**Kick-off: air bearing XY linear motor stage**

Our inspection-tool customers need to carry a mask or wafer holder past fixed optics, with light passing through from below. Sliding or rolling guides leave particles and friction errors. We will therefore build an air bearing XY stage driven by linear motors, 20 a year.

**Motion**
- Travel is at least 220 mm on each axis.
- It carries 25 kg, holder included, at 150 mm/s and 2 m/s², and accelerates for up to half of the time, round the clock.
- Accuracy is ±2 µm after mapping, and repeatability ±0.3 µm.
- The holder must also be levelled and focused over 0.12 mm.
- A loaded carriage that reaches an end at full speed must stop undamaged.

**Light**
- A beam 200 mm square, fixed at the middle, stays clear over the whole required travel.

**Fit**
- The bay is 1,700 x 1,600 mm, moving cables included. The floor takes 1,350 kg.
- The optics bridge bolts to the base's top with seven M8 screws at each corner. From the middle they lie at (522, 585), (585, 585), (522, 677), (585, 677), (585, 490), (677, 490) and (677, 585) mm, mirrored to all four corners.
- The holder stands on three 18 mm balls, equally spaced on a 720 mm circle, one of them at the back. A sprung M5 screw draws each ball down with 250 N. Its seats lie at most 300 mm above the bridge's mounting face.

**Supplies and surroundings**
- Clean dry air at 4.1 bar, up to 25 standard l/min; vacuum 0.6 bar below ambient.
- The controller stands apart. It gives 160 V and 2.5 A rms per motor, and three times that briefly.
- The room is clean and held at 20 ± 1 °C. No lubricant is allowed. The tool's enclosure protects the user.

**Making**
We are a precision machine builder with milling, turning, grinding, sheet metal, welding and assembly. Regular suppliers do stonework, castings, forgings, mouldings, extrusions, printing, wire erosion, coating, winding and electronics.

## Design

**What the brief turns into**

The bridge's outer threads lie 677 mm from the middle, so the base is about 1,400 mm square. The beam keeps motors and guides out of the centre. I estimate 38 kg moving on X and 110 kg on Y, table included. With 25 kg of load, Y needs 135 x 2 = 270 N, or 270 x √0.5 = 191 N rms.

**Decisions**

1. **A granite slab as frame and bearing surface.** It can be lapped flat, doesn't rust, and raises no burr when knocked.
   - It is 1,400 x 1,400 x 190 mm with a 240 mm square opening. At 2.9 g/cm³ that is 0.3615 m³ x 2,900 = 1,048 kg.
   - A slab 250 mm thick would weigh 1,379 kg alone, over the floor limit. Solid cast iron at 190 mm would weigh 2,600 kg.
   - It stands on three levelling wedges, so it cannot rock. Threads are stainless inserts bonded 0.5 mm below the stone's face.

2. **Both carriages float on the granite.** The lower frame moves in Y. The table moves in X and stands astride it on two side plates of its own.
   - The alternative is a table riding on the frame's beams. Its 618 N, shared by two sides over 947 mm, would bend them by up to 309 x 947³ / (48 x 69,000 x 8.54 million) = 0.009 mm, even if beam and frame were one solid bar of 77 x 110 mm. That is three quarters of a 12 µm film, and it would change with position.
   - Both carriages have windows of 560 x 626 mm.

3. **One rail guides Y, the other only catches.** The rails' inner faces are 1,016 mm apart.
   - With guide films on both rails, aluminium warming by 1 K would grow 1,016 x 0.023 = 23 µm and all but close two films of 12 µm.
   - So vacuum draws the right block to its rail. Two pockets, counted to the middle of their lands, give 2 x 160 x 84 mm x 0.05 N/mm² = 1,340 N at 0.5 bar. The X motors' peak reaction is 735 N.
   - The left block stands 0.15 mm clear, enough for the frame alone to warm by 6 K. Its side is an air face too, for blows that overcome the suction.

4. **X runs on the beams' outer faces.** Frame, beams, table and side plates are all aluminium, so they grow together if equally warm. Each kelvin between them can take 872 x 0.023 = 20 µm from two 12 µm films; see below on motor heat. Each side plate is drawn on with 2 x 125 x 42 x 0.05 = 525 N. At Y's peak force the table asks for 735 x 63 / 135 = 343 N.

5. **Two ironless motors per axis.**
   - Screws bring contact and lubricant.
   - An iron-core motor of the same 292 x 48 mm face, at 0.6 T, would pull with about 2 kN, more than the guide's suction.
   - A single Y motor 640 mm off centre would load the guide's end pads, 480 mm apart, with 270 x 640 / 480 = 360 N each way. A pair pushes evenly.
   - Each motor is estimated at 40 N per ampere peak. Two at 3.1 A give about 245 N continuous, and 735 N at three times the current. The continuous force takes 2.2 A rms.
   - The magnet gap is 10 mm and the coil blade 8.5 mm, which leaves 0.75 mm a side.

6. **Small sapphire orifices feed the films.** There are 48 with a 0.08 mm bore, 0.241 mm² together. At 5.1 bar absolute they pass at most 0.241 x 5.1 x 12 = 15 l/min. At the right rail, the groove across each jet is only 0.01 mm deep, because trapped air volume makes a guide hammer.

7. **Piezo lifts under the holder.** Each of the three has a 38 µm stack and a lever of 92 / 20.5 = 4.5 to 1, for a usable stroke of 0.15 mm.
   - A post carries 82 N, which is 367 N on the stack. The preload spring adds 527 N. The stack bears 1,450 N.
   - The sprung screw pulls between ball and post, so it doesn't load the stack.
   - Lever, link and hinges are one piece of 7075, so the guide has no joints to wear or stick.

8. **Light, stiff carriages.** Frame (45 mm) and table (46 mm) are pocketed from below to a 5 mm skin, 9 mm under the lifts. Bonded 2 mm sheets close pockets into boxes where twist matters: four at the frame's corners, two under the table.

9. **Absorbers in pairs.** Each takes 20 J in 12.5 mm. At 200 mm/s, 135 kg brings 2.7 J, and motors still pushing at peak add 735 x 0.0125 = 9.2 J.

**How each family is made, at 20 a year**

- **Base and rails:** sawn, ground, drilled and lapped by the stone supplier.
- **Frame, table, beams, blocks, side plates:** milled from 6061, stress relieved, ground and hard anodised. Castings would need patterns, and pores could leak into the air ways. Bearing faces are lapped after coating. The long air ways in blocks and side plates are gun drilled from both ends and plugged.
- **Trays, shelf, soles, brackets, supply panel:** laser-cut sheet, folded where needed. The connector brackets are milled.
- **Track irons:** laser-cut steel, ground and nickel plated.
- **Coil units:** wound coils on a circuit board, cast in epoxy and bonded into milled bars.
- **Lift bodies:** milled and drilled while solid, then slit by wire erosion.
- **Lift posts:** turned from 420 stainless, hardened at the groove and ground.
- **Bought:** magnets, restrictors, piezo stacks, gap probes, optical scales and read heads, limit switches, temperature sensors, absorbers, drag chains, connectors, fittings and screws.

**Order of assembly**

1. Bond the inserts and bed the fixed tracks' earth leads under the slab. Set it on its wedges and level it.
2. Align and bolt the rails; bond their scales.
3. Fit restrictors and plugs, and test each air circuit.
4. Build the magnet tracks in a jig and bolt the Y pair down outside the rails. Bond the granite's temperature sensor into its hole behind the left track. Bond the coil blades into their bars.
5. Set blocks and beams on the granite and bolt the lower frame on. Bond its temperature sensor.
6. Add wings, end walls with coils, and stops.
7. Fit trays, shelf, supply panel and cables.
8. Set the side plates, then lower the table with its coils and bolt it.
9. Fit lifts, sensor boards and hoses. Set the read heads, tune, and map the errors.

**Check against the brief**

| Target | Verdict |
|---|---|
| Travel 220 mm | Met: 250 in Y; 370 between the limits in X, rated 250 |
| 25 kg, 150 mm/s, 2 m/s², half duty | Force met by calculation: 191 N rms of 245 (104 of 122 on one Y motor with the table at 125 mm), 270 N of 735 peak; drives set for 200 mm/s. Round the clock: not shown, see below |
| ±2 µm, ±0.3 µm | To be tested. Even with the controller's correction, temperature readings 0.1 K off take 1.8 µm of the ±2 µm in X; see below |
| Focus 0.12 mm | Met by calculation: 0.15 |
| Stop at full speed | Absorbers: met by calculation, 12 J of 40. Guide: open, see below |
| 200 mm beam | Met: opening 240; at 125 mm of X travel the table's edge is 155 from the middle |
| Bay 1,700 x 1,600 mm | Met: about 1,520 x 1,400, with the cable loops at the X limit |
| Bridge and holder interfaces | Met for the threads and for the seats, at 266 mm of 300; the bridge's feet must stay low in places, see below |
| 1,350 kg | Met for the stage alone: specified at 1,105; about 1,225 if the stone is as dense as 2.9; the holder's 25 leaves 100 for the optics bridge, whose weight the buyer must give |
| Air 25 l/min at 4.1 bar | Met by calculation: under 15 |
| Vacuum 0.6 bar below ambient | Met by calculation: the guides are sized on 0.5 bar |
| 160 V, 2.5 A rms | Met: 2.2 A |
| 20 ± 1 °C, no lubricant | Lubricant: met for the films, which need none; the absorbers' oil needs the buyer's consent. Cleanliness: to be tested, as three drag chains rub; a low-particle kind may be needed. Temperature: to be tested with the accuracy, in X with the controller's correction; see below |

**Weak spots, all open but the last**

- The X scales are bonded to the aluminium frame, which grows 125 x 0.023 = 2.9 µm per kelvin at the end of travel. The frame also grows away from the right rail, which shifts its middle by 508 x (0.023 - 0.007) = 8 µm per kelvin over the granite. Accuracy holds only near the mapped temperature unless the controller corrects for both. Uncorrected, the room's 1 K alone would break ±2 µm, which I don't accept: a thermistor is bonded to the frame and another into a hole 27 mm deep in the granite, and the controller corrects X by both. The granite follows the room more slowly than the frame, and each kelvin of it left unmeasured would cost 508 x 0.007 = 3.6 µm. Readings 0.1 K off the mean of their parts still cost (508 + 125) x 0.023 x 0.1 = 1.46 µm for the frame and 0.36 µm for the granite, 1.8 µm together, which leaves little for all other errors. The error that remains has to be tested before release.
- The scales lie about 175 mm below the holder's seats, so 1 µrad of pitch shows as 0.18 µm. The map must be taken at seat height.
- A runaway at peak force over the X stroke brings 735 x 0.38 = 279 J, far beyond the absorbers. The controller's speed and following-error trips must prevent it, and be proven before release.
- X absorbers at full rating push with 2 x 20 / 0.0125 = 3.2 kN. Toward the left that overcomes the Y guide's suction, and the left air face catches the frame; toward the right it squeezes the guide's film. Either way a pad's edge may touch, so the ways need a look afterwards. At full speed the guide feels 1.3 / 0.0125 = 104 N on average and holds 970 N. The absorbers' peak has to be checked too; if it is higher, softer ones are needed.
- At the ends of the Y travel, trays and cables pass about 100 mm above the bridge's threads at y = 490. At the limits of both axes the table's corner also comes within 7 mm of those at (522, 585). The bridge's feet must stay under 90 mm high at these threads. The buyer still has to agree; if not, trays, cables and table corners must change.
- The Y guide's damping is estimated at only 2%; the groove depth must be held and the guide tested for hammer.
- The lifts are soft sideways, at an estimated 190 µm per 100 N across one lever. The holder must settle after each move before measuring. The time for that has to be measured.
- Round-the-clock running isn't shown. How far, and how evenly, the motors warm coils, frame and table has to be worked out; the correction may need more thermistors, and the motors cooling if the X guide's films close too far. Cables, hoses and chains need their makers' flex life.
- At the X limits, past the rated travel, the table's edge comes to 95 mm from the middle and clips the beam by 5 mm.

design.py (build123d, millimetres) builds the pieces and their assembly, and ends with product, the parts list, where each made piece names the folder of its shop programs. Its other words: bodies: what moves as one, the first standing still; joins: how the copies of a body hold; joints: a tree, each at 0 in the pose drawn; lifts_off: kept on by its weight, or free to be pulled out; stops: copies that meet at the end of a range; loops: pins that close a linkage; springs: their two ends; order: each copy with the way it comes from, and how far; show: about six seconds of the product at work; carries: the load of its use; yearly: how many are made in a year; spec: the ratings, loads, sizes and flows of such a product; drives: what moves each axis; tools: tool points with their payload; harnesses: wires and cables with their ends, holds and runs, cut to length. Part 1 of 6:

FILE: design.py
"""Open-frame XY air bearing stage: two aluminium frames float on granite, each driven by two ironless linear motors."""
import math
from collections import namedtuple

from build123d import *


# Heights count from the granite's top. Sizes named _X and _Y count from the middle of the base, the frame or the table.

UP, DOWN, RIGHT, LEFT, BACK, FRONT = (0, 0, 1), (0, 0, -1), (1, 0, 0), (-1, 0, 0), (0, 1, 0), (0, -1, 0)
ON_TOP, BELOW = (Align.CENTER, Align.CENTER, Align.MIN), (Align.CENTER, Align.CENTER, Align.MAX)
HERE, HALF_TURN, TO_RIGHT = Location(), Rot(0, 0, 180), Rot(0, 0, -90)


def pm(*sizes):
    """The sizes to both sides of the middle."""
    return sorted({side * size for size in sizes for side in (-1, 1)})


def facing(way, points):
    """A place at each point, with its z axis pointing that way."""
    return [Location(Plane(origin=point, z_dir=way)) for point in points]


def within(hosts, places):
    """The places, repeated on each host."""
    return [host * place for host in hosts for place in places]


def both(*places):
    """The places, and their twins half a turn round the middle."""
    return within([HERE, HALF_TURN], places)


def carried(places):
    """Places on the lower frame or the table."""
    return within([CARRIAGE], places)


def between(ribs, thick):
    """The spans left free between ribs."""
    return [(a + thick / 2, b - thick / 2) for a, b in zip(ribs, ribs[1:])]


def cone_depth(d, angle):
    return d / 2 / math.tan(math.radians(angle / 2))


def off_apex(r, angle):
    """How far a ball of that radius stays from the apex of its conical seat."""
    return r / math.sin(math.radians(angle / 2)) - r


# Axes
X_TRAVEL, Y_TRAVEL = 370, 250  # between the limits; the rated travel is 250 on both, and the end walls leave the table more
OVERTRAVEL = 5  # from the end of the travel to the absorber
X_HALF, Y_HALF = X_TRAVEL / 2, Y_TRAVEL / 2
X_STROKE, Y_STROKE = X_HALF + OVERTRAVEL, Y_HALF + OVERTRAVEL
SPEED = 200
Y_POSE = 30
FILM = 0.012  # the air film, between faces that are lapped after their hard coat
EDGE, TURNED_EDGE = 1, 0.7  # broken edges
POCKET_R, DEEP_POCKET_R = 8.5, 10.5  # corners of lightening pockets
RIB = 5
SKIN = 5
DOWEL_D, DOWEL_L, DOWEL_PRESS = 6, 20, 12  # pressed so deep into one piece, a slip fit in the other
PRESS_HOLE, SLIP_HOLE, SLIP_SLOT = DOWEL_D - 0.01, DOWEL_D + 0.02, DOWEL_D + 2  # the second dowel of a pair slips into a slot that points to the first

# Granite
BASE_W, BASE_H, BASE_EDGE = 1400, 190, 2
OPENING, OPENING_R = 240, 25  # for light from below
WEDGE_L, WEDGE_W, WEDGE_H = 115, 80, 40
WEDGE_AT = [(-390, -300), (390, -300), (0, 450)]
INSERT_D, INSERT_L, INSERT_THREAD, GLUE = {8: 16, 10: 20}, 30, 20, 0.1
INSERT_SUNK, INSERT_HOLE = 0.5, INSERT_L + 2  # an insert is set under the stone's face, with room for epoxy below it
KEY_AT, KEY_W, KEY_DEPTH = (-12, -22), 3, 1  # grooves that key an insert into the epoxy
CORNER_INSERTS = [(522, 585), (585, 585), (522, 677), (585, 677), (585, 490), (677, 490), (677, 585)]
INSERT_HIGH, INSERT_LOW = -50, -160
SIDE_INSERTS = [(u, INSERT_HIGH) for u in pm(0, 425)] + [(u, INSERT_LOW) for u in pm(100, 425)]
END_INSERTS = SIDE_INSERTS + [(u, z) for u in pm(650) for z in (INSERT_HIGH, INSERT_LOW)]
LABEL_W, LABEL_H, LABEL_T, LABEL_X, LABEL_Z = 245, 110, 1, 565, -77
RAIL_IN, RAIL_W, RAIL_H, RAIL_L = 508, 70, 100, 820
RAIL_OUT = RAIL_IN + RAIL_W
RAIL_INSERT_Y, RAIL_INSERT_Z = 365, 30  # for lifting handles

# End stops
STOP_X, STOP_Y, STOP_W, STOP_T, STOP_H, STOP_CUT = 528, 456, 84, 38, 69, 10
STOP_BORE_X, STOP_BORE_Z = 499, 53
STOP_TAPS, STOP_TAP_Z = (-36, -20), 15  # for the shipping clamps
ABSORBER_D, ABSORBER_PITCH, ABSORBER_L, ABSORBER_ROD, ABSORBER_OUT = 14, 1.5, 90, 4.8, 15.5
BUTTON_D, BUTTON_H = 16, 8
ABSORBER_NOSE = ABSORBER_OUT + BUTTON_H
LOCK_NUT_AF, LOCK_NUT_H = 21, 7
ABSORBER_Y, ABSORBER_Z = 108, 161

# Linear motors
POLE, POLES, LONG_POLES = 24, 26, 28  # the table runs on the long tracks
TRACK_L, LONG_TRACK_L, TRACK_W, TRACK_H = POLE * POLES, POLE * LONG_POLES, 36, 78
IRON_T, SPACER_H = 6, 15
SPACER_W = TRACK_W - 2 * IRON_T
MAGNET_W, MAGNET_H, MAGNET_T, MAGNET_Z = 20, 48, 7, 48
COILS, COIL_PITCH = 9, POLE * 4 / 3  # three phases over four poles
COIL_W, COIL_H, COIL_T, COIL_SIDE = 31, 60, 6.5, 11
COIL_TURNS, COIL_WIRE = 144, (1, 0.4)  # 24 layers of flat wire
MOTOR_AMPS, BUS_VOLTS = 2.2, 160
PHASES, HALL_NETS = ["U", "V", "W"], ["NTC", "+5V", "GND", "HA", "HB", "HC"]
COIL_X = [(k - (COILS - 1) / 2) * COIL_PITCH for k in range(COILS)]
HALL_X, THERMISTOR_X, EYE_ROOM = COIL_X[-3:], COIL_X[COILS // 2], (6, 22, 1.6)  # the sensors sit in the coils' eyes
COIL_BOARD_L, COIL_BOARD_H, COIL_BOARD_T, COIL_TAB_H = 290, 62, 0.8, 10.5
BLADE_L, BLADE_T, BLADE_Z = 292, 8.5, 16.5
CHANNEL_L, CHANNEL_W, CHANNEL_H, CHANNEL_R = BLADE_L + 2, 12, 11, 3.5  # in the coil bar
ROOT_PLAY, ROOT_END_PLAY, ROOT_LEAD_IN = 0.15, 0.5, 1  # the bond line beside the blade's root, and at its ends
ROOT_L, ROOT_W, ROOT_H = CHANNEL_L - 2 * ROOT_END_PLAY, CHANNEL_W - 2 * ROOT_PLAY, CHANNEL_H - GLUE
ROOM_FROM, ROOM_FLOOR = 64, 2  # the root is cut down where the cable is soldered on
ROOT_PIN_X, ROOT_PIN_Z, ROOT_PIN_D, ROOT_PIN_FIT = (-115, 25), 5, 3, 3.1  # two pins are bonded through bar and root
TAB_FROM, TAB_TO = 40, 140
EARTH_AT, LOCK_WASHER_T, TERMINAL_T = (72, -1.5), 0.4, 0.8
BAR_L, BAR_W, BAR_Z, BAR_H = 306, 18, TRACK_H + 1, 21
BAR_SCREW_X, BAR_SCREW_Z = pm(48, 96, 135), 95
GLAND_D, GLAND_PITCH, GLAND_THREAD, GLAND_L, GLAND_AF, GLAND_Z = 12, 1.5, 6, 16, 14, 8
Y_TRACK_X, Y_TRACK_Z = 640, 2
TRACK_BAR_W, TRACK_BAR_H = 32, 30
TRACK_BAR_HOLES = pm(23, 50, 87, 225, 258)

# Lower frame
WINDOW_X, WINDOW_Y, WINDOW_R = 280, 313, 10
FRAME_X, FRAME_Y, FRAME_Z, FRAME_T, FRAME_R = 488, 432, 67, 45, 14
FRAME_TOP = FRAME_Z + FRAME_T
FRAME_RIB_Y, FRAME_RIB = 130, 8
BEAM_X, BEAM_IN, BEAM_OUT, BEAM_Z, BEAM_CUT = 478, 359, 436, 2, 3
BEAM_W, BEAM_H = BEAM_OUT - BEAM_IN, FRAME_Z - BEAM_Z
BEAM_RIBS, BEAM_RIB, BEAM_WALL, BEAM_BACK = pm(0, 156, 312, 471), 12, 10, 8
BEAM_WEB_Z = 27  # the beam is an H, whose web backs the guide face at the middle of the pads
X_TRACK_Y, X_TRACK_Z = BEAM_IN - TRACK_W / 2, FRAME_TOP - TRACK_H
TRACK_SLOT_X = LONG_TRACK_L / 2 + 14  # the coils run on while the absorbers give
WING_IN, WING_OUT, WING_Y, WING_Z, WING_TOP, WING_CUT = 423, 607, 230, 102, 133, 25
WING_ROWS, WING_HOLES = (438, 466), pm(25, 75, 125)
WING_TAPS, WING_TAP_Y, WING_END_TAP_Y = (499, 593), 170, 189  # spare threads for cable clips
WALL_IN, WALL_OUT, WALL_LIP_Z = 625, 657, 86
WALL_HOLES, WALL_HOLE_Z = pm(18, 78, 115), 114  # within the middle third of the joint, so that an absorber's blow doesn't prise it open
RIGHT_WALL_Y, RIGHT_WALL_TOP = 153, 175
LEFT_WALL_Y, LEFT_WALL_TOP = 162, 190

# Air bearings: on each face the suction of its pockets balances its pads, so the films don't spread the frames.
# The right rail guides the lower frame. The left block leaves it free to grow with heat, and its own air face catches it when a blow overcomes the suction
PAD_FROM, SIDE_PAD_H, RELIEF, VENT, LAND = 145, 56, 0.5, 4, 12
JETS, ORIFICE = pm(174, 199, 224), 0.08
SIDE_PAD_L, SIDE_JETS = 72, pm(12.5)  # a guide face has three pads with two pockets between them, so that its preload doesn't bow it
RISER_X, RISER_IN = 120, 20  # these pockets get their vacuum from the one underneath
FIN_T, FIN_TOP = 14, RAIL_H - BASE_EDGE  # a fin beside the frame gives the right block's guide face the rail's whole height
RAIL_PAD_L, RAIL_JETS = 60, [RAIL_H / 2 + z for z in pm(23)]  # each of its pads has one jet over the other, which holds it upright
GROOVE_L, GROOVE_LEG, GROOVE_W, GROOVE_DEPTH = 36, 28, 1, 0.1  # on the left block, an H of grooves spreads each jet's air
RAIL_GROOVE_DEPTH = 0.01  # on the right block one groove crosses each jet, about as deep as the film, so that the guide doesn't hammer
SUPPORT_CLEAR, SUPPORT_JETS = 0.15, pm(44, 132, 220)  # between the left block and its rail, enough for 8 K of warming
JET_D, JET_L, JET_RECESS, FEED_D = 4, 3, 0.1, 2.5
RAIL_JET_RECESS = 0.03  # the jets at the right rail are set from the lapped face while their bond cures
LIFT_GALLERY_Z, SIDE_GALLERY_IN, SIDE_GALLERY_Z = 9, 8, 32
PORT_THREAD, CROSS_THREAD, GALLERY_THREAD = 5, 6, 8
WAY_D = {PORT_THREAD: 4.2, CROSS_THREAD: 5, GALLERY_THREAD: 6.8}
PORT_TAPPED = {PORT_THREAD: 6.5, CROSS_THREAD: 8, GALLERY_THREAD: 10}
PORT_CORE = 8
BEARING_W, SUCTION_IN, SUCTION_Z, DROP_D = 69, 50, 41, 5.5
BLOCK_HALF, BLOCK_END_SCREW, BLOCK_WALL = 270, 238, 15
BLOCK_RIBS = (23, RISER_X, BLOCK_HALF - 2)
LUG_L, LUG_OUT, LUG_Z, LUG_STEM, LUG_T = 80, 120, 22, 40, 10  # a T in section
MANIFOLD_W, MANIFOLD_TOP, MANIFOLD_CUT = 32, 136, 3
MANIFOLD_WAYS = {"air": (-12, -8, 128), "vacuum": (12, 8, 119)}  # place of the drop, and height of the gallery
MEDIA = list(MANIFOLD_WAYS)
ORING_BORE, ORING_CORD, ORING_SEAT = 6, 1.5, 1.15

# Table
TABLE_X, TABLE_Y, TABLE_Z, TABLE_T, TABLE_CUT = 395, BEAM_OUT + BEARING_W, 140, 46, 113
TABLE_TOP = TABLE_Z + TABLE_T
BUTTON_X = TABLE_X + X_STROKE
TABLE_HOLES, TABLE_ROWS = pm(0, 74, 148, 222), (445, 480)
LOAD_X, LOAD_ROWS, LOAD_Y, LOAD_DEPTH = 337.5, pm(62.5, 212.5), 370, 14
TABLE_RIBS = TABLE_HOLES[1::2]
SOLE_T, SOLE_IN, SOLE_MARGIN = 2, 217, 1  # a bonded sheet closes the pockets on each side of the window into a box
PLATE_HALF, PLATE_WALL, PLATE_END, PLATE_FLANGE = 253, 12, 10, 12
HATCH_Z, HATCH_H = 68, 44  # the sensor bar is unplugged and slides out through one end of its side plate
RECESS_X, RECESS_Z, RECESS_L, RECESS_W, RECESS_DEPTH = pm(90, 220), 76, 34, 17, 6
AIR_PORT, VACUUM_PORT = (163, SIDE_GALLERY_Z), (32, 50)
PLATE_TAPS = [(-75, 43), (75, 43), (-182, 49), (-165, 35)]  # for the shipping clamps
SENSOR_BAR_HALF, SENSOR_BAR_W, SENSOR_BAR_T = 232, 14, 10
HANGER_HALF, HANGER_W, HANGER_Z = 156, 16, 116

# Encoders and limits
SCALE_RUN_ON, SCALE_W, SCALE_T, READ_GAP = 25, 6, 0.2, 1
HEAD_L, HEAD_W, HEAD_H = 36, 16, 16
HEAD_SLOT_Y, HEAD_SLOT, HEAD_TAP_Y, HEAD_THREAD = -3, 1.6, 3.5, 7  # a sensor is screwed on through its slots or by its threads
SETTING_HOLE = 4.2  # lets a sensor's screw shift, or the key through to it, while gap and yaw are set
LIMIT_L, LIMIT_AT = 22, 60
HEAD_HOLES, LIMIT_HOLES = pm(HEAD_L / 2 - 5), pm(LIMIT_L / 2 - 5)
LIMIT_PAST = 3.5  # a limit trips so far past the end of the travel, and is still over its magnet when the absorbers bottom
TARGET_L, TARGET_W, TARGET_T, TARGET_DROP = 20, 6, 3, 3
TARGET_SEAT = TARGET_W + 2 * GLUE
THERMISTOR_L, THERMISTOR_W, THERMISTOR_H = 12, 5, 4  # the controller corrects X by the temperatures of granite and lower frame
STONE_SENSOR_AT, FRAME_SENSOR_AT = (-682, 355), (-455, -308)
STONE_SENSOR_D, STONE_SENSOR_L = 6, 25  # a sleeve bonded into the stone, like an insert

# Trays, shelf and cable ways
TRAY_T, TRAY_LEFT, FRONT_TRAY_END, BACK_TRAY_END, TRAY_OUT = 3, -655, 677, 600, 422
TRAY_IN, TRAY_LEFT_IN, TRAY_RIGHT_IN, TRAY_NECK, TRAY_TAB = 352, 318, 246, 375, -505
TRAY_TOP, TRAY_ROW = FRAME_TOP + TRAY_T, TRAY_LEFT_IN + 12
FLAT_WAYS, FLAT_PITCH = 19, 2.54  # in the flat cables every core has a screen of its own, inside one jacket
FLAT_Y, FLAT_W, FLAT_T = 376, 48, 1.9  # their middle line, and their size over the jacket
FLAT_BEND = 8
LOOPS = [(621, 230, 465), (594, 220, 410), (569, 205, 355)]  # reach, top and free length of the rolling loops
SHEET, BEND_R = 4, 4
BRACKET_W, BRACKET_H, BRACKET_FOOT, BRACKET_ROWS = 76, 111, 36, (20, 29)
BRACKET_RIB, BRACKET_CHEEK, BRACKET_CHEEK_Z, BRACKET_R = 9, 14, 34, 6  # the ribs widen to cheeks beside the plugs
SOCKET_PITCH, SOCKET_Z = 24, 25
TABLE_BRACKET_X, FRAME_BRACKET_X = 328, -626
ARM_L, ARM_W, ARM_T = 110, 86, 3
CLAMP_L, CLAMP_H, CLAMP_SEAT, CLAMP_WIDE, CLAMP_NARROW, CLAMP_HOLES = 78, 12.5, 5.5, 30, 14, pm(32)
GRIP_L, GRIP_W, GRIP_T, GRIP_SQUEEZE = FLAT_W + 1, 12, 2, 0.5  # rubber pads in the clamps
TABLE_CLAMP_X, LOOP_CLAMP_X, TRAY_CLAMP_X, SHELF_CLAMP_Y = 421, 398, -540, 215
SHELF_OUT, SHELF_Y, SHELF_T = -805, 402, 3
SHELF_Z = LEFT_WALL_TOP - SHELF_T
SHELF_BEAM_W, SHELF_BEAM_H = 26, 60
SPARE_THREAD, SHELF_BEAM_TAPS, SHELF_BEAM_TAP_Z, TRAY_TAPS, FRAME_TAPS = 4, pm(235, 275), 37, (598, 627), pm(305)  # spare threads for cable clips
SHELF_SLOT_X, SHELF_SLOT_Y, SHELF_SLOT_W, SHELF_SLOT_L, SHELF_SLOT_R = -702, -15, 28, 92, 8
STRIP_T, STRIP_LIP = 1, 1.5  # a strip guards the cables from the slot's edge
COVER_IN, COVER_OUT, COVER_T, COVER_CUT = -603, -686, 5, 15
STACK_X, STACK_Y, STACK_W, STACK_L, STACK_H, STACK_PITCH = -762, -35, 76, 146, 30, 20
MOTOR_BRACKET_X, MOTOR_BRACKET_Y, MOTOR_BRACKET_W, MOTOR_BRACKET_H = 628, 20, 52, 80
Chain = namedtuple("Chain", "inner_h inner_w h w r pitch links over bracket holes seat")  # over: the head's pin lies so far behind the foot's
LINK_PLAY, LINK_SLACK = 0.1, 1  # a link has this play on its pins, and turns this angle past straight and past the bend
X_CHAIN, X_CHAIN_X, X_CHAIN_Y = Chain(10, 20, 15, 27, 38, 20, 20, 80, 20, 8, 1.2), 446, 262
EARTH_LANE = -8  # the table's earth lies beside the twin hose in the back chain
CHAIN_PAD_L, CHAIN_PAD_W, CHAIN_PAD_T, CHAIN_TIE = 66, 36, 5, 10
Y_CHAIN, Y_CHAIN_X, Y_CHAIN_Y = Chain(25, 57, 35, 73, 75, 46, 9, 0, 40, 42, 1.6), -752, 326
GUTTER_T, GUTTER_W, GUTTER_DROP, GUTTER_FROM, GUTTER_TO = 3, 100, 180, -170, 480
GUTTER_TOP = SHELF_Z - 2 * Y_CHAIN.r - Y_CHAIN.h
PANEL_FROM, PANEL_WAYS = -150, 6 * [37] + 4 * [25] + [9]
INLET_Y, INLET_L, INLET_W, INLET_H = 150, 70, 24, 20
BRIDGE_Y, BRIDGE_W, BRIDGE_H, BRIDGE_FLANGE, BRIDGE_WINDOW = 122, 76, 68, 22, (52, 36)  # carries the trunks over the inlet block
HOSE_D, HOSE_PITCH, MOTOR_D, CABLE_D, SET_POINT_D, HEAD_LEAD, OUTPUT_LEAD, LIMIT_LEAD = 6, 8, 7, 6, 4.5, 3.7, 3.3, 2.5
CABLE_BEND, BOND_D = 40, 3.7  # the turn over the panel's hoods, and an earth lead's thickness
LANE_Y, MOTOR_LANE_Y, LEAD_X = 409, 322, 618  # round cables along the trays, under the table and under the walls
UNDER_TIE_X, EDGE_TIE_X = 224, TABLE_X - 9  # the leads are tied here, over and under the table, and go round its edge in a half circle
DROP_TIE_Y = {"front": 312, "back": 304}  # where the leads from the table's brackets come down
CROSS_X, CROSS_Z = 345, 22  # the hoses between the bearing blocks pass under the frame and the back track
READER_TIES, READER_TIE_IN = (-50, -184), 9  # on a sensor bar, the leads go to a plug in the hatch
READER_LANE_Y, READER_TURN_Y = 392, 357  # from there a cable is clipped to the table's ribs
SOLE_SLOT_X, SOLE_SLOT_L, SOLE_SLOT_W = 260, 52, 20  # it comes down through the sole, which keeps it off the cables on the tray
HOSE_CLAMP_X, HOSE_CLAMP_Z, HOSE_CLAMP_L, HOSE_CLAMP_W, HOSE_CLAMP_T = 158, 121, 52, 22, 9
HOSE_BENDS = {"air": [(167, 85), (211, 54)], "vacuum": [(130, 86), (-14, 76)]}  # on the side plate, before and after the clip
BARB_SEAT, BARB_TIP, ELBOW_AXIS, ELBOW_NECK = 4, 11, 6, 13
ELBOW_TIP = ELBOW_NECK + BARB_TIP - BARB_SEAT
CLIP_W, CLIP_T, CLIP_HOLE = 10, 1.2, 11
MOUNT_L, MOUNT_W, MOUNT_H = 10, 16, 4.5
INLINE_X, INLINE_L, INLINE_TIES = -702, 35, pm(48)  # the left motor's and reader's leads end in inline plugs, each pair between two ties
INLINE_Y = {"left motor": 112, "left reader": -122}  # on the shelf and under it
CHAIN_LANES, CHAIN_HEAD_Y = {"table trunk": -18, "supply hoses": 1, "frame trunk": 19}, 146  # side by side in the main chain

# Earthing
EARTH_BAR_L, EARTH_BAR_W, EARTH_BAR_T, EARTH_BAR_Y, EARTH_WAYS = 140, 25, 5, 425, pm(9, 27)  # under two of the gutter's screws
BOND_WASHER_T = 0.5
GROMMET_AT, GROMMET_BORE, GROMMET_HOLE, GROMMET_D, GROMMET_LIP = (-724, 225), 10, 14, 18, 2
EARTH_HOLE_X, EARTH_HOLE_Y, EARTH_HOLE_D = 600, 315, 20  # the fixed tracks' leads go down through the granite
CHASE_W, CHASE_DEPTH = 12, 8  # they are bedded in a groove in its underside, out of the way of forks and slings
TERMINAL_ROOM = (12, 48)
FRAME_BOND_AT, TRACK_BOND_X, TABLE_BOND_Y = (-470, -295), -385, -372
CHAIN_BOND_X, DECK_BOND_AT = 335, (362, 228)  # the two ends of the table's earth lead

# D-subminiature connectors to IEC 60807-3: flange length, screw spacing, the socket's shell and the cut-out for rear mounting, by the number of ways.
# In every pair the side that comes from the controller is the socket, so that no live pin lies open
DSUB = {9: (31, 25, 16.3, 20.5), 25: (53, 47, 38.4, 42.5), 37: (69.5, 63.5, 54.8, 59.1)}
DSUB_H, DSUB_SHELL_H, DSUB_CUTOUT_H, DSUB_EAR = 13, 7.9, 11.4, 2.5
SOCKET_NOSE, PLUG_NOSE, SHELL_PLAY, SHELL_T = 6.2, 5.9, 0.25, 0.4
JACK_AF, JACK_H, JACK_STUD, JACK_THREAD, JACK_HOLE, JACK_SPOT = 5, 4.8, 8, 4, 3.2, 8
DSUB_PANEL = 1.5  # every panel is spot-faced to this under the jack posts
DSUB_MATED = DSUB_PANEL + JACK_H  # from flange to flange
HOOD_L, HOOD_T, HOOD_NECK, FLAT_PLUG_L = 42, 19, 26, 10
Dsub = namedtuple("Dsub", "ways pins hooded fixed")  # a fixed one is held behind its panel by jack posts; a free one has captive screws
DSUBS = {"Hooded plug": Dsub(37, True, True, True), "Hooded socket": Dsub(37, False, True, True), "Flat plug": Dsub(37, True, False, False),
         "Flat socket": Dsub(37, False, False, True), "Loop socket": Dsub(37, False, False, False), "Motor plug": Dsub(25, True, True, True),
         "Motor socket": Dsub(25, False, True, False), "Switch plug": Dsub(9, True, False, True)}
STIFF_ENDS = {"M8": 30, "ring": 11, "push-pull": INLINE_L}  # a lead bends only behind its plug or terminal

LIFT_CIRCLE, LIFT_AT = 360, {"right": (-30, 90), "back": (90, 0), "left": (210, 90)}  # each post's place on the circle, and the heading of its lever
LIFT_NOSE, LIFT_TAIL, LIFT_W, LIFT_H, LIFT_CUT = -12, 118, 22, 60, 2
LIFT_TAPS, LIFT_TAP_Z = (52, 102), 11
PROBE_L, PROBE_W, PROBE_H, PROBE_GAP = 22, 16, 10, 0.5
# The post stands on a column that the lever and a link under it guide as a parallel flexure. Each hinge is a web between two holes;
# full stroke and payload stress them to 70 MPa
HINGE_D, SLIT, SLIT_Z, NECK_X = 5.5, 1, 28, 99
PIVOT_X, PIVOT_Z, PIVOT_T = 108, 46, 2
COLUMN_X, LINK_X, HINGE_T = 16, 64, 1
HINGE_Z = PIVOT_Z - 0.5  # the lever's slope cancels the drift that the hinges' own stiffness gives the post
LINK_SLIT_Z = SLIT_Z - HINGE_T - HINGE_D
PIVOT_HOLES = [(PIVOT_X + x, PIVOT_Z) for x in pm((PIVOT_T + HINGE_D) / 2)]
LEVER_HOLES = [(COLUMN_X, HINGE_Z + z) for z in pm((HINGE_T + HINGE_D) / 2)]
LINK_HOLES = [(x, z) for x in (COLUMN_X, LINK_X) for z in (LINK_SLIT_Z, SLIT_Z)]
SLIT_PATHS = [[PIVOT_HOLES[1], (LIFT_TAIL + 1, PIVOT_Z)], [PIVOT_HOLES[0], (NECK_X, PIVOT_Z), (NECK_X, SLIT_Z), (COLUMN_X, SLIT_Z), LEVER_HOLES[0]],
              [LEVER_HOLES[1], (COLUMN_X, LIFT_H + 1)], [(LINK_X, LINK_SLIT_Z), (COLUMN_X, LINK_SLIT_Z), (COLUMN_X, PROBE_H)]]
LIFT_SLITS = [(LIFT_NOSE - 1, -1, COLUMN_X + SLIT / 2, PROBE_H + PROBE_GAP)]  # the probe reads the column's foot
LIFT_SLITS += [(min(x0, x1) - SLIT / 2, min(z0, z1) - SLIT / 2, max(x0, x1) + SLIT / 2, max(z0, z1) + SLIT / 2) for path in SLIT_PATHS for (x0, z0), (x1, z1) in zip(path, path[1:])]
PIEZO_X, PIEZO_W, PIEZO_L, TIP_D, TIP_H, TIP_CROWN = 87.5, 7, 36, 6, 2.5, 5  # the stack stands on a ball tip at each end, so that nothing bends or twists it
PIEZO_LEAD, LEAD_Z, LEAD_SLOT_W, LEAD_SLOT_H = 1.8, 22, 6, 24  # the stack goes in with its lead straight, in a slot from the bore to the tail
SIGHT_W, SIGHT_H, SIGHT_Z = 6, 24, 32  # a window in each side shows the stack
LEAD_SIDES = {"right": -1, "back": 1, "left": 1}  # the leads are tied on the side away from the window
BESIDE_TRUNK = 6.5  # a lead in the same tie lies so far from the trunk's middle
THRUST_D, THRUST_PITCH, THRUST_Z, CUP_D, CUP_ANGLE, SEAT_ANGLE = 12, 1, 1, 8, 120, 140
PIEZO_BORE, THRUST_THREAD = THRUST_D - THRUST_PITCH, THRUST_Z + THRUST_D + 2
PIEZO_Z = THRUST_Z + THRUST_D - cone_depth(CUP_D, CUP_ANGLE) + off_apex(TIP_CROWN, CUP_ANGLE) + TIP_H
SEAT_Z = PIEZO_Z + PIEZO_L + TIP_H + off_apex(TIP_CROWN, SEAT_ANGLE) - cone_depth(PIEZO_BORE, SEAT_ANGLE)
SPRING_X, SPRING_Z, SPRING_D, SPRING_WIRE, SPRING_COILS, SPRING_L, SPRING_FREE = 54, 36, 12, 2, 4, 16, 21  # 200 N, which is 530 N on the stack
WASHER_BORE, WASHER_T, PRELOAD_THREAD = 6.4, 1.6, 15
LIFT_STROKE = 0.15  # 4.5 times that of the stack
LIFT_FLOOR = 9  # the table's skin under a lift
POST_D, POST_H = 26, 20
SPIGOT_HOLE, SPIGOT_PLAY, SPIGOT_L = 14, 0.05, 16  # the post is turned to point to the middle, and bonded into the column
VEE_DEPTH, VEE_RELIEF = 7, 2  # the three grooves take the holder's 18 mm balls
HOLD_DOWN, HOLD_DOWN_DEPTH = 5, 20  # a thread in each groove's root, for the holder's sprung screw, which draws its ball down with 250 N
DRIVER_AT, DRIVER_L, DRIVER_W, DRIVER_H, DRIVER_END = (-LOAD_X, 0), 98, 68, 52, 4
DRIVER_PLATE_T, DRIVER_FLANGE = 5, 12
BOARD_L, BOARD_W, BOARD_T, BOARD_LIFT, BOARD_MARGIN = 72, 60, 1.6, 8, 4.5
PROBE_NETS, OUTPUT_NETS = ["VP", "SIG", "GND"], ["+15V", "OUT", "GND"]
BOARD_AT = [(-240, -350, 0), (218, -350, 0), (-235, 362, 180)]  # the terminals face away from the window


# Where the pieces stand
TOP = WEDGE_H + BASE_H
FLOOR = Pos(0, 0, TOP)
CARRIAGE = Pos(0, Y_POSE, 0)
RAILS = both(Pos(RAIL_IN + RAIL_W / 2, 0, 0))
STOPS = both(*[Pos(STOP_X, y, 0) for y in pm(STOP_Y)])
Y_TRACKS = both(Pos(Y_TRACK_X, 0, Y_TRACK_Z) * TO_RIGHT)
X_TRACKS = carried(both(Pos(0, -X_TRACK_Y, X_TRACK_Z) * HALF_TURN))
TRACKS, COIL_UNITS = Y_TRACKS + X_TRACKS, carried(Y_TRACKS) + X_TRACKS
BLADES = [unit * turn for unit, turn in zip(COIL_UNITS, 2 * [HALF_TURN, HERE])]  # the cables leave to the back and to the right
COIL_BARS = within(BLADES, [Pos(0, 0, BAR_Z)])
COIL_BOARD = Location(Plane((0, (COIL_T + COIL_BOARD_T) / 2, MAGNET_Z), RIGHT, FRONT))
COIL_PLACES = within([COIL_BOARD], [Pos(x, 0, COIL_BOARD_T) for x in COIL_X])
ROOT_PINS = facing(FRONT, [(x, -BAR_W / 2, ROOT_PIN_Z) for x in ROOT_PIN_X])
GLAND = Location(Plane((BAR_L / 2, 0, GLAND_Z), BACK, RIGHT))
IRONS = within(TRACKS, both(Pos(0, SPACER_W / 2, 0)))
IRON_POLES = 4 * [POLES] + 4 * [LONG_POLES]
TRACK_BARS = within(Y_TRACKS, [Pos(0, (TRACK_W + TRACK_BAR_W) / 2, -Y_TRACK_Z)])
FRAME, TABLE = CARRIAGE * Pos(0, 0, FRAME_Z), CARRIAGE * Pos(0, 0, TABLE_Z)
BEAMS = carried(both(Pos(0, -(BEAM_IN + BEAM_OUT) / 2, BEAM_Z)))
BLOCKS = carried(both(Pos(RAIL_IN, 0, 0) * TO_RIGHT))
PLATES = carried(both(Pos(0, -BEAM_OUT, 0)))
SOLES = carried(both(Pos(0, 0, TABLE_Z - SOLE_T)))
FRAME_SOLES = within([FRAME], both(Pos(0, 0, -SOLE_T), Rot(180, 0, 0)))
MANIFOLD_ON_BLOCK = Pos(0, MANIFOLD_W / 2 - LUG_OUT, FRAME_Z)
MANIFOLDS = within(BLOCKS, [MANIFOLD_ON_BLOCK])
WINGS = carried(both(Pos(WING_IN, 0, WING_Z)))
WALLS = carried(both(Pos(WING_OUT, 0, WING_Z)))
HANGERS = within(X_TRACKS, [Pos(0, -(BAR_W + HANGER_W) / 2, HANGER_Z - X_TRACK_Z)])
SENSOR_BARS = within(PLATES, [Pos(0, PLATE_WALL - BEARING_W, RECESS_Z - SENSOR_BAR_T / 2)])
RAIL_STATIONS = both(Location(Plane((RAIL_OUT, 0, WING_Z), FRONT, DOWN)))
PLATE_STATIONS = carried(both(Pos(0, -FRAME_Y, RECESS_Z + SENSOR_BAR_T / 2)))
SCALES = within(RAIL_STATIONS + PLATE_STATIONS, [Location(Plane((0, 0, HEAD_H / 2), RIGHT, FRONT))])
TARGETS = [scale * Pos(LIMIT_AT + half + LIMIT_PAST + TARGET_L / 2, drop, 0) for scale, (half, drop) in zip(SCALES, 2 * [(Y_HALF, TARGET_DROP)] + 2 * [(X_HALF, 0)])]
HEADS = within(carried(RAIL_STATIONS) + PLATE_STATIONS, [Pos(0, -READ_GAP - HEAD_W / 2, 0)])
LIMITS = within(HEADS, [Pos(LIMIT_AT, 0, 0)])
Y_ABSORBERS = both(*[facing((0, -side, 0), [(STOP_BORE_X, side * (BLOCK_HALF + Y_STROKE + ABSORBER_NOSE), STOP_BORE_Z)])[0] for side in (-1, 1)])
X_ABSORBERS = carried(both(*facing(LEFT, [(BUTTON_X + ABSORBER_NOSE, y, ABSORBER_Z) for y in pm(ABSORBER_Y)])))
LOCK_NUTS = both(*[Location(Plane((STOP_BORE_X, side * (STOP_Y - STOP_T / 2), STOP_BORE_Z), UP, (0, -side, 0))) for side in (-1, 1)])
LOCK_NUTS += carried(both(*facing(LEFT, [(WALL_IN, y, ABSORBER_Z) for y in pm(ABSORBER_Y)])))
TRAY = CARRIAGE * Pos(0, 0, FRAME_TOP)
SHELF_BEAM = CARRIAGE * Pos(-WALL_OUT - SHELF_BEAM_W / 2, 0, SHELF_Z - SHELF_BEAM_H)
SHELF = CARRIAGE * Pos(-WALL_OUT, 0, SHELF_Z)
COVER = CARRIAGE * Pos(-(WALL_IN + WALL_OUT) / 2, 0, LEFT_WALL_TOP)
STACK = CARRIAGE * Pos(STACK_X, STACK_Y, LEFT_WALL_TOP + STACK_H)
GUTTER = Pos(-BASE_W / 2, 0, GUTTER_TOP)
INLET = Pos(Y_CHAIN_X, INLET_Y, GUTTER_TOP)
BRIDGE = Pos(Y_CHAIN_X, BRIDGE_Y, GUTTER_TOP) * TO_RIGHT
GROMMET = Pos(*GROMMET_AT, GUTTER_TOP)
EARTH_BAR = Location(Plane((-BASE_W / 2 - GUTTER_T, EARTH_BAR_Y, (INSERT_HIGH + INSERT_LOW) / 2), UP, LEFT))
ARMS = carried([Pos(TABLE_BRACKET_X, y, TABLE_TOP) for y in pm(FLAT_Y)])
FRAME_BRACKETS = carried([Pos(FRAME_BRACKET_X, y, TRAY_TOP) for y in pm(FLAT_Y)])
TABLE_BRACKETS = within(ARMS, [Pos(0, 0, ARM_T)])
MOTOR_BRACKET = CARRIAGE * Pos(MOTOR_BRACKET_X, MOTOR_BRACKET_Y, RIGHT_WALL_TOP) * TO_RIGHT
WIDE_CLAMPS = carried([Pos(STACK_X, y, LEFT_WALL_TOP) * TO_RIGHT for y in pm(SHELF_CLAMP_Y)] + [Pos(TABLE_CLAMP_X, y, TABLE_TOP + ARM_T) for y in pm(FLAT_Y)])
TRAY_CLAMPS = carried([Pos(TRAY_CLAMP_X, y, TRAY_TOP) for y in pm(FLAT_Y)])
LOOP_CLAMPS = carried([Pos(LOOP_CLAMP_X, y, TRAY_TOP) for y in pm(FLAT_Y)])
GRIPS = within(TRAY_CLAMPS + LOOP_CLAMPS + within(WIDE_CLAMPS, [Pos(x, 0, 0) for x in pm(CLAMP_WIDE / 4)]), [Pos(0, 0, 3 * FLAT_T - GRIP_SQUEEZE)])
X_CHAINS = carried([Pos(X_CHAIN_X, y, TRAY_TOP) for y in pm(X_CHAIN_Y)])
CHAIN_PADS = carried([Pos(TABLE_X - CHAIN_PAD_L / 2, y, TABLE_TOP) for y in pm(X_CHAIN_Y)])
Y_CHAINS = [Pos(Y_CHAIN_X, Y_CHAIN_Y, GUTTER_TOP) * Rot(0, 0, 90)]
HOSE_CLAMPS = within(PLATES, [Location(Plane((HOSE_CLAMP_X, -BEARING_W, HOSE_CLAMP_Z), RIGHT, FRONT))])
LIFTS = carried([Rot(0, 0, angle) * Pos(LIFT_CIRCLE, 0, TABLE_TOP) * Rot(0, 0, heading - angle) for angle, heading in LIFT_AT.values()])
LIFT_POSTS = [lift * Pos(0, 0, LIFT_H) * Rot(0, 0, angle - heading) for lift, (angle, heading) in zip(LIFTS, LIFT_AT.values())]
DRIVER_PLATE = CARRIAGE * Pos(*DRIVER_AT, TABLE_TOP) * Rot(0, 0, 90)
DRIVER = DRIVER_PLATE * Pos(0, 0, DRIVER_PLATE_T)
BOARDS = carried([Pos(x, y, TABLE_TOP + BOARD_LIFT) * Rot(0, 0, turn) for x, y, turn in BOARD_AT])
BOARD_HOLES = [(x, y) for x in pm(BOARD_L / 2 - BOARD_MARGIN) for y in pm(BOARD_W / 2 - BOARD_MARGIN)]
BOARD_POSTS = within(BOARDS, [Pos(x, y, -BOARD_LIFT) for x, y in BOARD_HOLES])
STACK_HOLES = [(x, y) for x in pm(STACK_W / 2 - 7) for y in pm(STACK_L / 2 - 7)]
STACK_POSTS = within([STACK], [Pos(x, y, -STACK_H) for x, y in STACK_HOLES])

# Dowels locate the wings, the front beam, the bearing block and the front side plate. The opposite ones are set in the play of their screws: the back beam parallel
# to the front one, the back plate floating on its own film, and the support block on a feeler. Each dowel stands with z toward the piece that slips over it
DOWELS = {
    "beam": carried(facing(UP, [(x, 3 - (BEAM_IN + BEAM_OUT) / 2, FRAME_Z) for x in pm(BEAM_RIBS[0])])),
    "block": carried(facing(UP, [(WING_ROWS[1] - 16, y, FRAME_Z) for y in pm(BLOCK_END_SCREW)])),
    "wing": carried(both(*facing(UP, [(sum(WING_ROWS) / 2, y, FRAME_TOP) for y in pm(WING_HOLES[0])]))),
    "plate": carried(facing(UP, [(x, -sum(TABLE_ROWS) / 2, TABLE_Z) for x in pm(TABLE_HOLES[0])])),
}

# Fixed connectors: the flange lies behind the sheet, and z points through it to the free one
BRACKET_SOCKETS = [Location(Plane((0, 0, SOCKET_Z + k * SOCKET_PITCH), BACK, RIGHT)) for k in range(4)]
STACK_SOCKETS = [Location(Plane((0, (k - 2.5) * STACK_PITCH, SHEET), RIGHT, DOWN)) for k in range(6)]
MOTOR_SOCKETS = [Location(Plane((0, y, SOCKET_Z + SOCKET_PITCH), UP, RIGHT)) for y in pm(SOCKET_PITCH / 2)]
PANEL_SOCKETS = [Location(Plane((Y_CHAIN_X + BASE_W / 2, PANEL_FROM + k * SOCKET_PITCH, 0), RIGHT, DOWN)) for k in range(len(PANEL_WAYS))]
FRAME_LINKS = within(FRAME_BRACKETS, BRACKET_SOCKETS[:3])
TABLE_LINKS = within(TABLE_BRACKETS[:1], BRACKET_SOCKETS[1:]) + within(TABLE_BRACKETS[1:], BRACKET_SOCKETS[:3])
STACK_LINKS, MOTOR_LINKS, PANEL_LINKS = within([STACK], STACK_SOCKETS), within([MOTOR_BRACKET], MOTOR_SOCKETS), within([GUTTER], PANEL_SOCKETS)

# Mouths of the air ways, each in its own piece
LIFT_JETS = facing(DOWN, [(x, -BEARING_W / 2, FILM) for x in JETS])
LIFT_GALLERY, SIDE_GALLERY = (-BEARING_W / 2, LIFT_GALLERY_Z), (-SIDE_GALLERY_IN, SIDE_GALLERY_Z)
RAIL_PADS, PLATE_PADS = pm(0, BLOCK_HALF - RAIL_PAD_L / 2), pm(0, PLATE_HALF - SIDE_PAD_L / 2)
RAIL_VENTS, PLATE_VENTS = [pm((pad + VENT) / 2, half - pad - VENT / 2) for half, pad in ((BLOCK_HALF, RAIL_PAD_L), (PLATE_HALF, SIDE_PAD_L))]
RAIL_SEATS = facing(BACK, [(x, -FILM, z) for x in RAIL_PADS for z in RAIL_JETS])
SUPPORT_SEATS = facing(BACK, [(x, -SUPPORT_CLEAR, SIDE_GALLERY_Z) for x in SUPPORT_JETS])
PLATE_SEATS = facing(BACK, [(pad + x, -FILM, SIDE_GALLERY_Z) for pad in PLATE_PADS for x in SIDE_JETS])
FIN_WAYS = facing(UP, [(x, -SIDE_GALLERY_IN, FIN_TOP) for x in RAIL_PADS])


def gallery_ends(half, gallery):
    return [seat for side in (-1, 1) for seat in facing((side, 0, 0), [(side * half, *gallery)])]


PLATE_AIR = Location(Plane((AIR_PORT[0], -BEARING_W, AIR_PORT[1]), RIGHT, FRONT))
PLATE_VACUUM = Location(Plane((VACUUM_PORT[0], -BEARING_W, VACUUM_PORT[1]), LEFT, FRONT))
PLATE_CROSS = facing(FRONT, [(x, -BEARING_W, SIDE_GALLERY_Z) for x in TABLE_HOLES])
LUG_AIR, LUG_VACUUM = facing(FRONT, [(x, -LUG_OUT, SIDE_GALLERY_Z) for x, y, z in MANIFOLD_WAYS.values()])
BLOCK_LINK = Pos(MANIFOLD_WAYS["air"][0], -BEARING_W / 2, FRAME_Z)
MANIFOLD_DROPS = facing(DOWN, [(x, y, 0) for x, y, z in MANIFOLD_WAYS.values()])
MANIFOLD_SIDE = facing(FRONT, [(x, -MANIFOLD_W / 2, z - FRAME_Z) for x, y, z in MANIFOLD_WAYS.values()])
MANIFOLD_ENDS = [seat for side in (1, -1) for seat in facing((side, 0, 0), [(side * LUG_L / 2, y, z - FRAME_Z) for x, y, z in MANIFOLD_WAYS.values()])]
INLET_WAYS = pm(12)
INLET_IN, INLET_OUT = facing(DOWN, [(x, 0, 0) for x in INLET_WAYS]), facing(BACK, [(x, INLET_W / 2, INLET_H / 2) for x in INLET_WAYS])
INLET_GAUGES = facing(UP, [(x, 0, INLET_H) for x in INLET_WAYS])

# Hose clips: the hose runs along y over the origin
CLIPS = within(PLATES, [Location(Plane((78, -BEARING_W, 103), DOWN, FRONT)), Location(Plane((188, -BEARING_W, 76), DOWN, FRONT))])
CLIPS += carried([Location(Plane((-x, -READER_LANE_Y, TABLE_Z), FRONT, DOWN)) for x in TABLE_RIBS])
CLIPS += carried([Location(Plane((TABLE_RIBS[-1] + CLIP_HOLE, READER_TURN_Y, TABLE_Z), LEFT, DOWN))])


def mounts(name, z, *spots, way=UP, on=CARRIAGE):
    """Numbered tie mounts along one way; each spot is x, y and the angle of the cables to x."""
    return {f"{name} {k + 1}": on * Pos(x, y, z) * Rot(0, 0, heading) * Rot(0 if way == UP else 180, 0, 0) for k, (x, y, heading) in enumerate(spots)}


def merged(groups):
    return {name: item for group in groups for name, item in group.items()}


SIDES, ENDS = {"front": -1, "back": 1}, {"right": 1, "left": -1}
CHAIN_FOOT_X = X_CHAIN_X - X_CHAIN.bracket - CHAIN_TIE
CHAIN_HEAD_X = CHAIN_FOOT_X - X_CHAIN.over
CHAIN_PAD_TIE = CHAIN_HEAD_X - CHAIN_PADS[0].position.X
MOUNTS_ON = {
    "gutter": merged(mounts(f"{name} foot", GUTTER_TOP, (Y_CHAIN_X + x, Y_CHAIN_Y - Y_CHAIN.bracket - CHAIN_TIE, 90), on=HERE) for name, x in CHAIN_LANES.items()),
    "bridge": merged(mounts(f"{name} bridge", GUTTER_TOP + BRIDGE_H, (Y_CHAIN_X + CHAIN_LANES[name], BRIDGE_Y + 12, 90), on=HERE) for name in ("table trunk", "frame trunk")),
    "shelf": merged([*[mounts(f"{name} head", SHELF_Z, (Y_CHAIN_X + x, CHAIN_HEAD_Y, 90), way=DOWN) for name, x in CHAIN_LANES.items()],
                     *[mounts(f"{name} shelf", SHELF_Z, *[(Y_CHAIN_X + CHAIN_LANES[name], y, 90) for y in spots], way=DOWN)
                       for name, spots in (("supply hoses", (35, -75, -185)), ("frame trunk", (0, -130, -250)))],
                     *[mounts(f"{name} pair", z, *[(INLINE_X, INLINE_Y[name] + y, 90) for y in INLINE_TIES], way=way)
                       for name, z, way in (("left motor", LEFT_WALL_TOP, UP), ("left reader", SHELF_Z, DOWN))]]),
    "shelf beam": merged([*[mounts(f"{name} beam", SHELF_Z - SHELF_BEAM_H, (SHELF_BEAM.position.X, y, heading), way=DOWN)
                            for name, y, heading in (("left reader", -215, 0), ("supply hoses", -262, 0), ("earth", -300, 0), ("frame trunk", -370, -70))],
                          mounts("left motor beam", 0, (0, 0, 0), on=CARRIAGE * Location(Plane((-WALL_OUT, 225, 145), UP, RIGHT)))]),
    "frame": merged([*[mounts(f"{name} chain foot", TRAY_TOP, (CHAIN_FOOT_X, side * X_CHAIN_Y, 0)) for name, side in SIDES.items()],
                     *[mounts(f"{name} feed", FRAME_TOP, (384, side * 170, 90)) for name, side in SIDES.items()],
                     mounts("supply tray", TRAY_TOP, (-565, -262, 0)), mounts("earth tray", TRAY_TOP, (-565, -298, 0)),
                     mounts("supply", FRAME_TOP, (-470, -262, 0), (-400, -170, 90)),
                     mounts("front lane", TRAY_TOP, (-641, -413, -35), (-500, -414, 8), *[(x, -LANE_Y, 0) for x in (-350, *pm(0, 125, 250))], (335, -412, -12), (495, -LANE_Y, 0), (630, -LANE_Y, 5)),
                     mounts("wall", RIGHT_WALL_TOP, *[((WALL_IN + WALL_OUT) / 2, y, 90) for y in pm(140)])]),
    "tray end": mounts("tray end", FRAME_TOP, (668, -315, 115), (654, -256, 95), way=DOWN),
    "frame underside": merged(mounts(f"{name} cross", FRAME_Z, *[(side * CROSS_X, y, 90) for y in (FRAME_RIB_Y, BLOCK_END_SCREW)], way=DOWN) for name, side in ENDS.items()),
    "back beam": mounts("back lane", 0, *[(x, CROSS_Z, 0) for x in pm(0, 148, 296)], on=CARRIAGE * Location(Plane((0, BEAM_IN, 0), RIGHT, FRONT))),
    **{f"{name} wall": mounts(f"{name} reader", WING_Z, *[(side * LEAD_X, side * y, 90) for y in (50, 138)], way=DOWN) for name, side in ENDS.items()},
    **{f"{name} bar": mounts(f"{name} reader", SENSOR_BAR_T, *[(x, READER_TIE_IN, 0) for x in READER_TIES], on=bar) for name, bar in zip(SIDES, SENSOR_BARS)},
    "underside": merged(mounts(f"{name} under", TABLE_Z, *[(x, side * MOTOR_LANE_Y, 0) for x in (EDGE_TIE_X, UNDER_TIE_X)], way=DOWN) for name, side in SIDES.items()),

    "table": merged([*[mounts(f"{name} motor", TABLE_TOP, (312, side * DROP_TIE_Y[name], 0), (EDGE_TIE_X, side * (MOTOR_LANE_Y - 2), 0)) for name, side in SIDES.items()],
                     mounts("front hoses", TABLE_TOP, (255, -402, 55), (193, -463, 50)),
                     mounts("back hoses", TABLE_TOP, (262, 402, 125), (135, 462, 0), (10, 462, 0), (-112, 464, 165)),
                     mounts("left probe", TABLE_TOP, (-298, -370, 95), (-335, -262, 100)), mounts("left gap", TABLE_TOP, (-362, -175, 95)),
                     mounts("right probe", TABLE_TOP, (267, -352, 90)),
                     mounts("back probe", TABLE_TOP, (-80, 385, 0), (-170, 396, 160)),
                     mounts("right band", TABLE_TOP, (360, -200, 75), (358, -50, 95), (317, 75, 98), (309, 212, 100)),
                     mounts("back band", TABLE_TOP, (170, 420, 170), (40, 420, 180), (-90, 420, 180), (-210, 425, 175), (-335, 410, 212), (-380, 290, 270), (-372, 170, 280))]),
    "lifts": merged(mounts(f"{name} lift", 0, (0, 0, 0), on=lift * Location(Plane((LIFT_TAPS[0], side * LIFT_W / 2, LIFT_TAP_Z), RIGHT, (0, side, 0)))) for (name, side), lift in zip(LEAD_SIDES.items(), LIFTS)),
}
MOUNTS = merged(MOUNTS_ON.values())


def bond(spot, face, lead, on=CARRIAGE):
    """An earth point on a face that looks that way; its lead leaves along x."""
    return on * Location(Plane(spot, lead, face))


# Each earth point is a screw, a ring terminal and a serrated washer
BONDS_ON = {
    "earth bar": {f"{name} way": bond((x, 0, EARTH_BAR_T), UP, (0, side, 0), EARTH_BAR) for name, x, side in zip(("right", "left", "frame", "supply"), EARTH_WAYS, (-1, -1, -1, 1))},
    **{name: {f"{name} track": bond((side * Y_TRACK_X, TRACK_L / 2, Y_TRACK_Z + SPACER_H / 2), BACK, (-side, 0, 0), HERE)} for name, side in ENDS.items()},
    **{name: {f"{name} track": bond((-LONG_TRACK_L / 2, side * X_TRACK_Y, X_TRACK_Z + SPACER_H / 2), LEFT, (0, -side, 0))} for name, side in SIDES.items()},
    "frame": {"frame": bond((*FRAME_BOND_AT, FRAME_TOP), UP, LEFT), "chain": bond((CHAIN_BOND_X, X_CHAIN_Y + EARTH_LANE, FRAME_TOP), UP, RIGHT)},
    "frame underside": {f"{name} rib": bond((TRACK_BOND_X, side * BLOCK_END_SCREW, FRAME_Z), DOWN, (0, side, 0)) for name, side in SIDES.items()},
    "table": {"coil bar": bond((BAR_SCREW_X[1], -X_TRACK_Y - BAR_W / 2, X_TRACK_Z + BAR_SCREW_Z), FRONT, RIGHT), "table": bond((0, TABLE_BOND_Y, TABLE_Z), DOWN, LEFT)},
    "deck": {"deck": bond((*DECK_BOND_AT, TABLE_TOP), UP, LEFT)},
}
BONDS = merged(BONDS_ON.values())


def link_turn(c):
    """The angle between two links in a chain's bend."""
    return 2 * math.degrees(math.asin(c.pitch / 2 / c.r))


def chain_bends(c, shift=0):
    """The angle at each pin, from the foot to the head, with the head moved so far toward the bend."""
    lying = c.links / 4
    for _ in range(8):
        arcs = [math.radians(min(max((k - lying) * link_turn(c), 0), 180)) for k in range(c.links + 1)]
        slopes = [(math.asin(min(1, c.r * (math.cos(a) - math.cos(b)) / c.pitch)), a + b) for a, b in zip(arcs, arcs[1:])]
        headings = [slope if arc < math.pi else math.pi - slope for slope, arc in slopes]
        lying += ((shift - c.over) / c.pitch - sum(map(math.cos, headings))) / 2
    return [math.degrees(b - a) for a, b in zip([0, *headings], [*headings, math.pi])]


def chain_pins(c):
    """The place of each pin, with x along the next link and z toward the inside of the bend."""
    pins = [Pos(-c.pitch, 0, c.h / 2)]
    for bend in chain_bends(c):
        pins.append(pins[-1] * Pos(c.pitch, 0, 0) * Rot(0, -bend, 0))
    return pins[1:]


def chain_seats(c, end, floor):
    """The two screw seats of an end bracket that lies to that end of its pin, sunk into its floor on that side."""
    return facing((0, 0, -floor), [(end * c.bracket / 2, y, floor * (c.h / 2 - c.seat)) for y in pm(c.holes / 2)])


X_PINS, Y_PINS = chain_pins(X_CHAIN), chain_pins(Y_CHAIN)
X_FEET, X_LINKS, X_HEADS = [within(X_CHAINS, pins) for pins in (X_PINS[:1], X_PINS[:-1], X_PINS[-1:])]
Y_FEET, Y_LINKS, Y_HEADS = [within(Y_CHAINS, pins) for pins in (Y_PINS[:1], Y_PINS[:-1], Y_PINS[-1:])]


# Screws: pitch, clearance hole, counterbore, head diameter and key, by size
Thread = namedtuple("Thread", "pitch clear bore head key")
METRIC = {3: Thread(0.5, 3.4, 6.5, 5.5, 2.5), 4: Thread(0.7, 4.5, 8, 7, 3), 5: Thread(0.8, 5.5, 10, 8.5, 4),
          6: Thread(1, 6.6, 11, 10, 5), 8: Thread(1.25, 9, 15, 13, 6), 10: Thread(1.5, 11, 18, 16, 8)}
CAP, BUTTON, SUNK = "ISO4762", "ISO7380", "ISO10642"
CLINCH, CLINCH_SHANK = {4: (5.4, 7.9, 2), 6: (8.7, 11, 4)}, 0.9  # self-clinching nuts: hole, body and height, by size

# seats: where the heads bear, in the piece that they hold; hosts: where that piece stands
Screws = namedtuple("Screws", "kind d length seats hosts")
WALL_FACE = WALL_OUT - WING_OUT
SCREWS = {
    "Rail screw": Screws(CAP, 8, 100, facing(UP, [(0, y, RAIL_H - 15) for y in pm(0, 150, 300)]), RAILS),
    "Stop screw": Screws(CAP, 8, 70, facing(UP, [(x, 0, STOP_H - 14) for x in (-6, 27)]), STOPS),
    "Track bar screw": Screws(CAP, 8, 35, facing(UP, [(x, 0, TRACK_BAR_H - 9) for x in pm(0, 150, 288)]), TRACK_BARS),
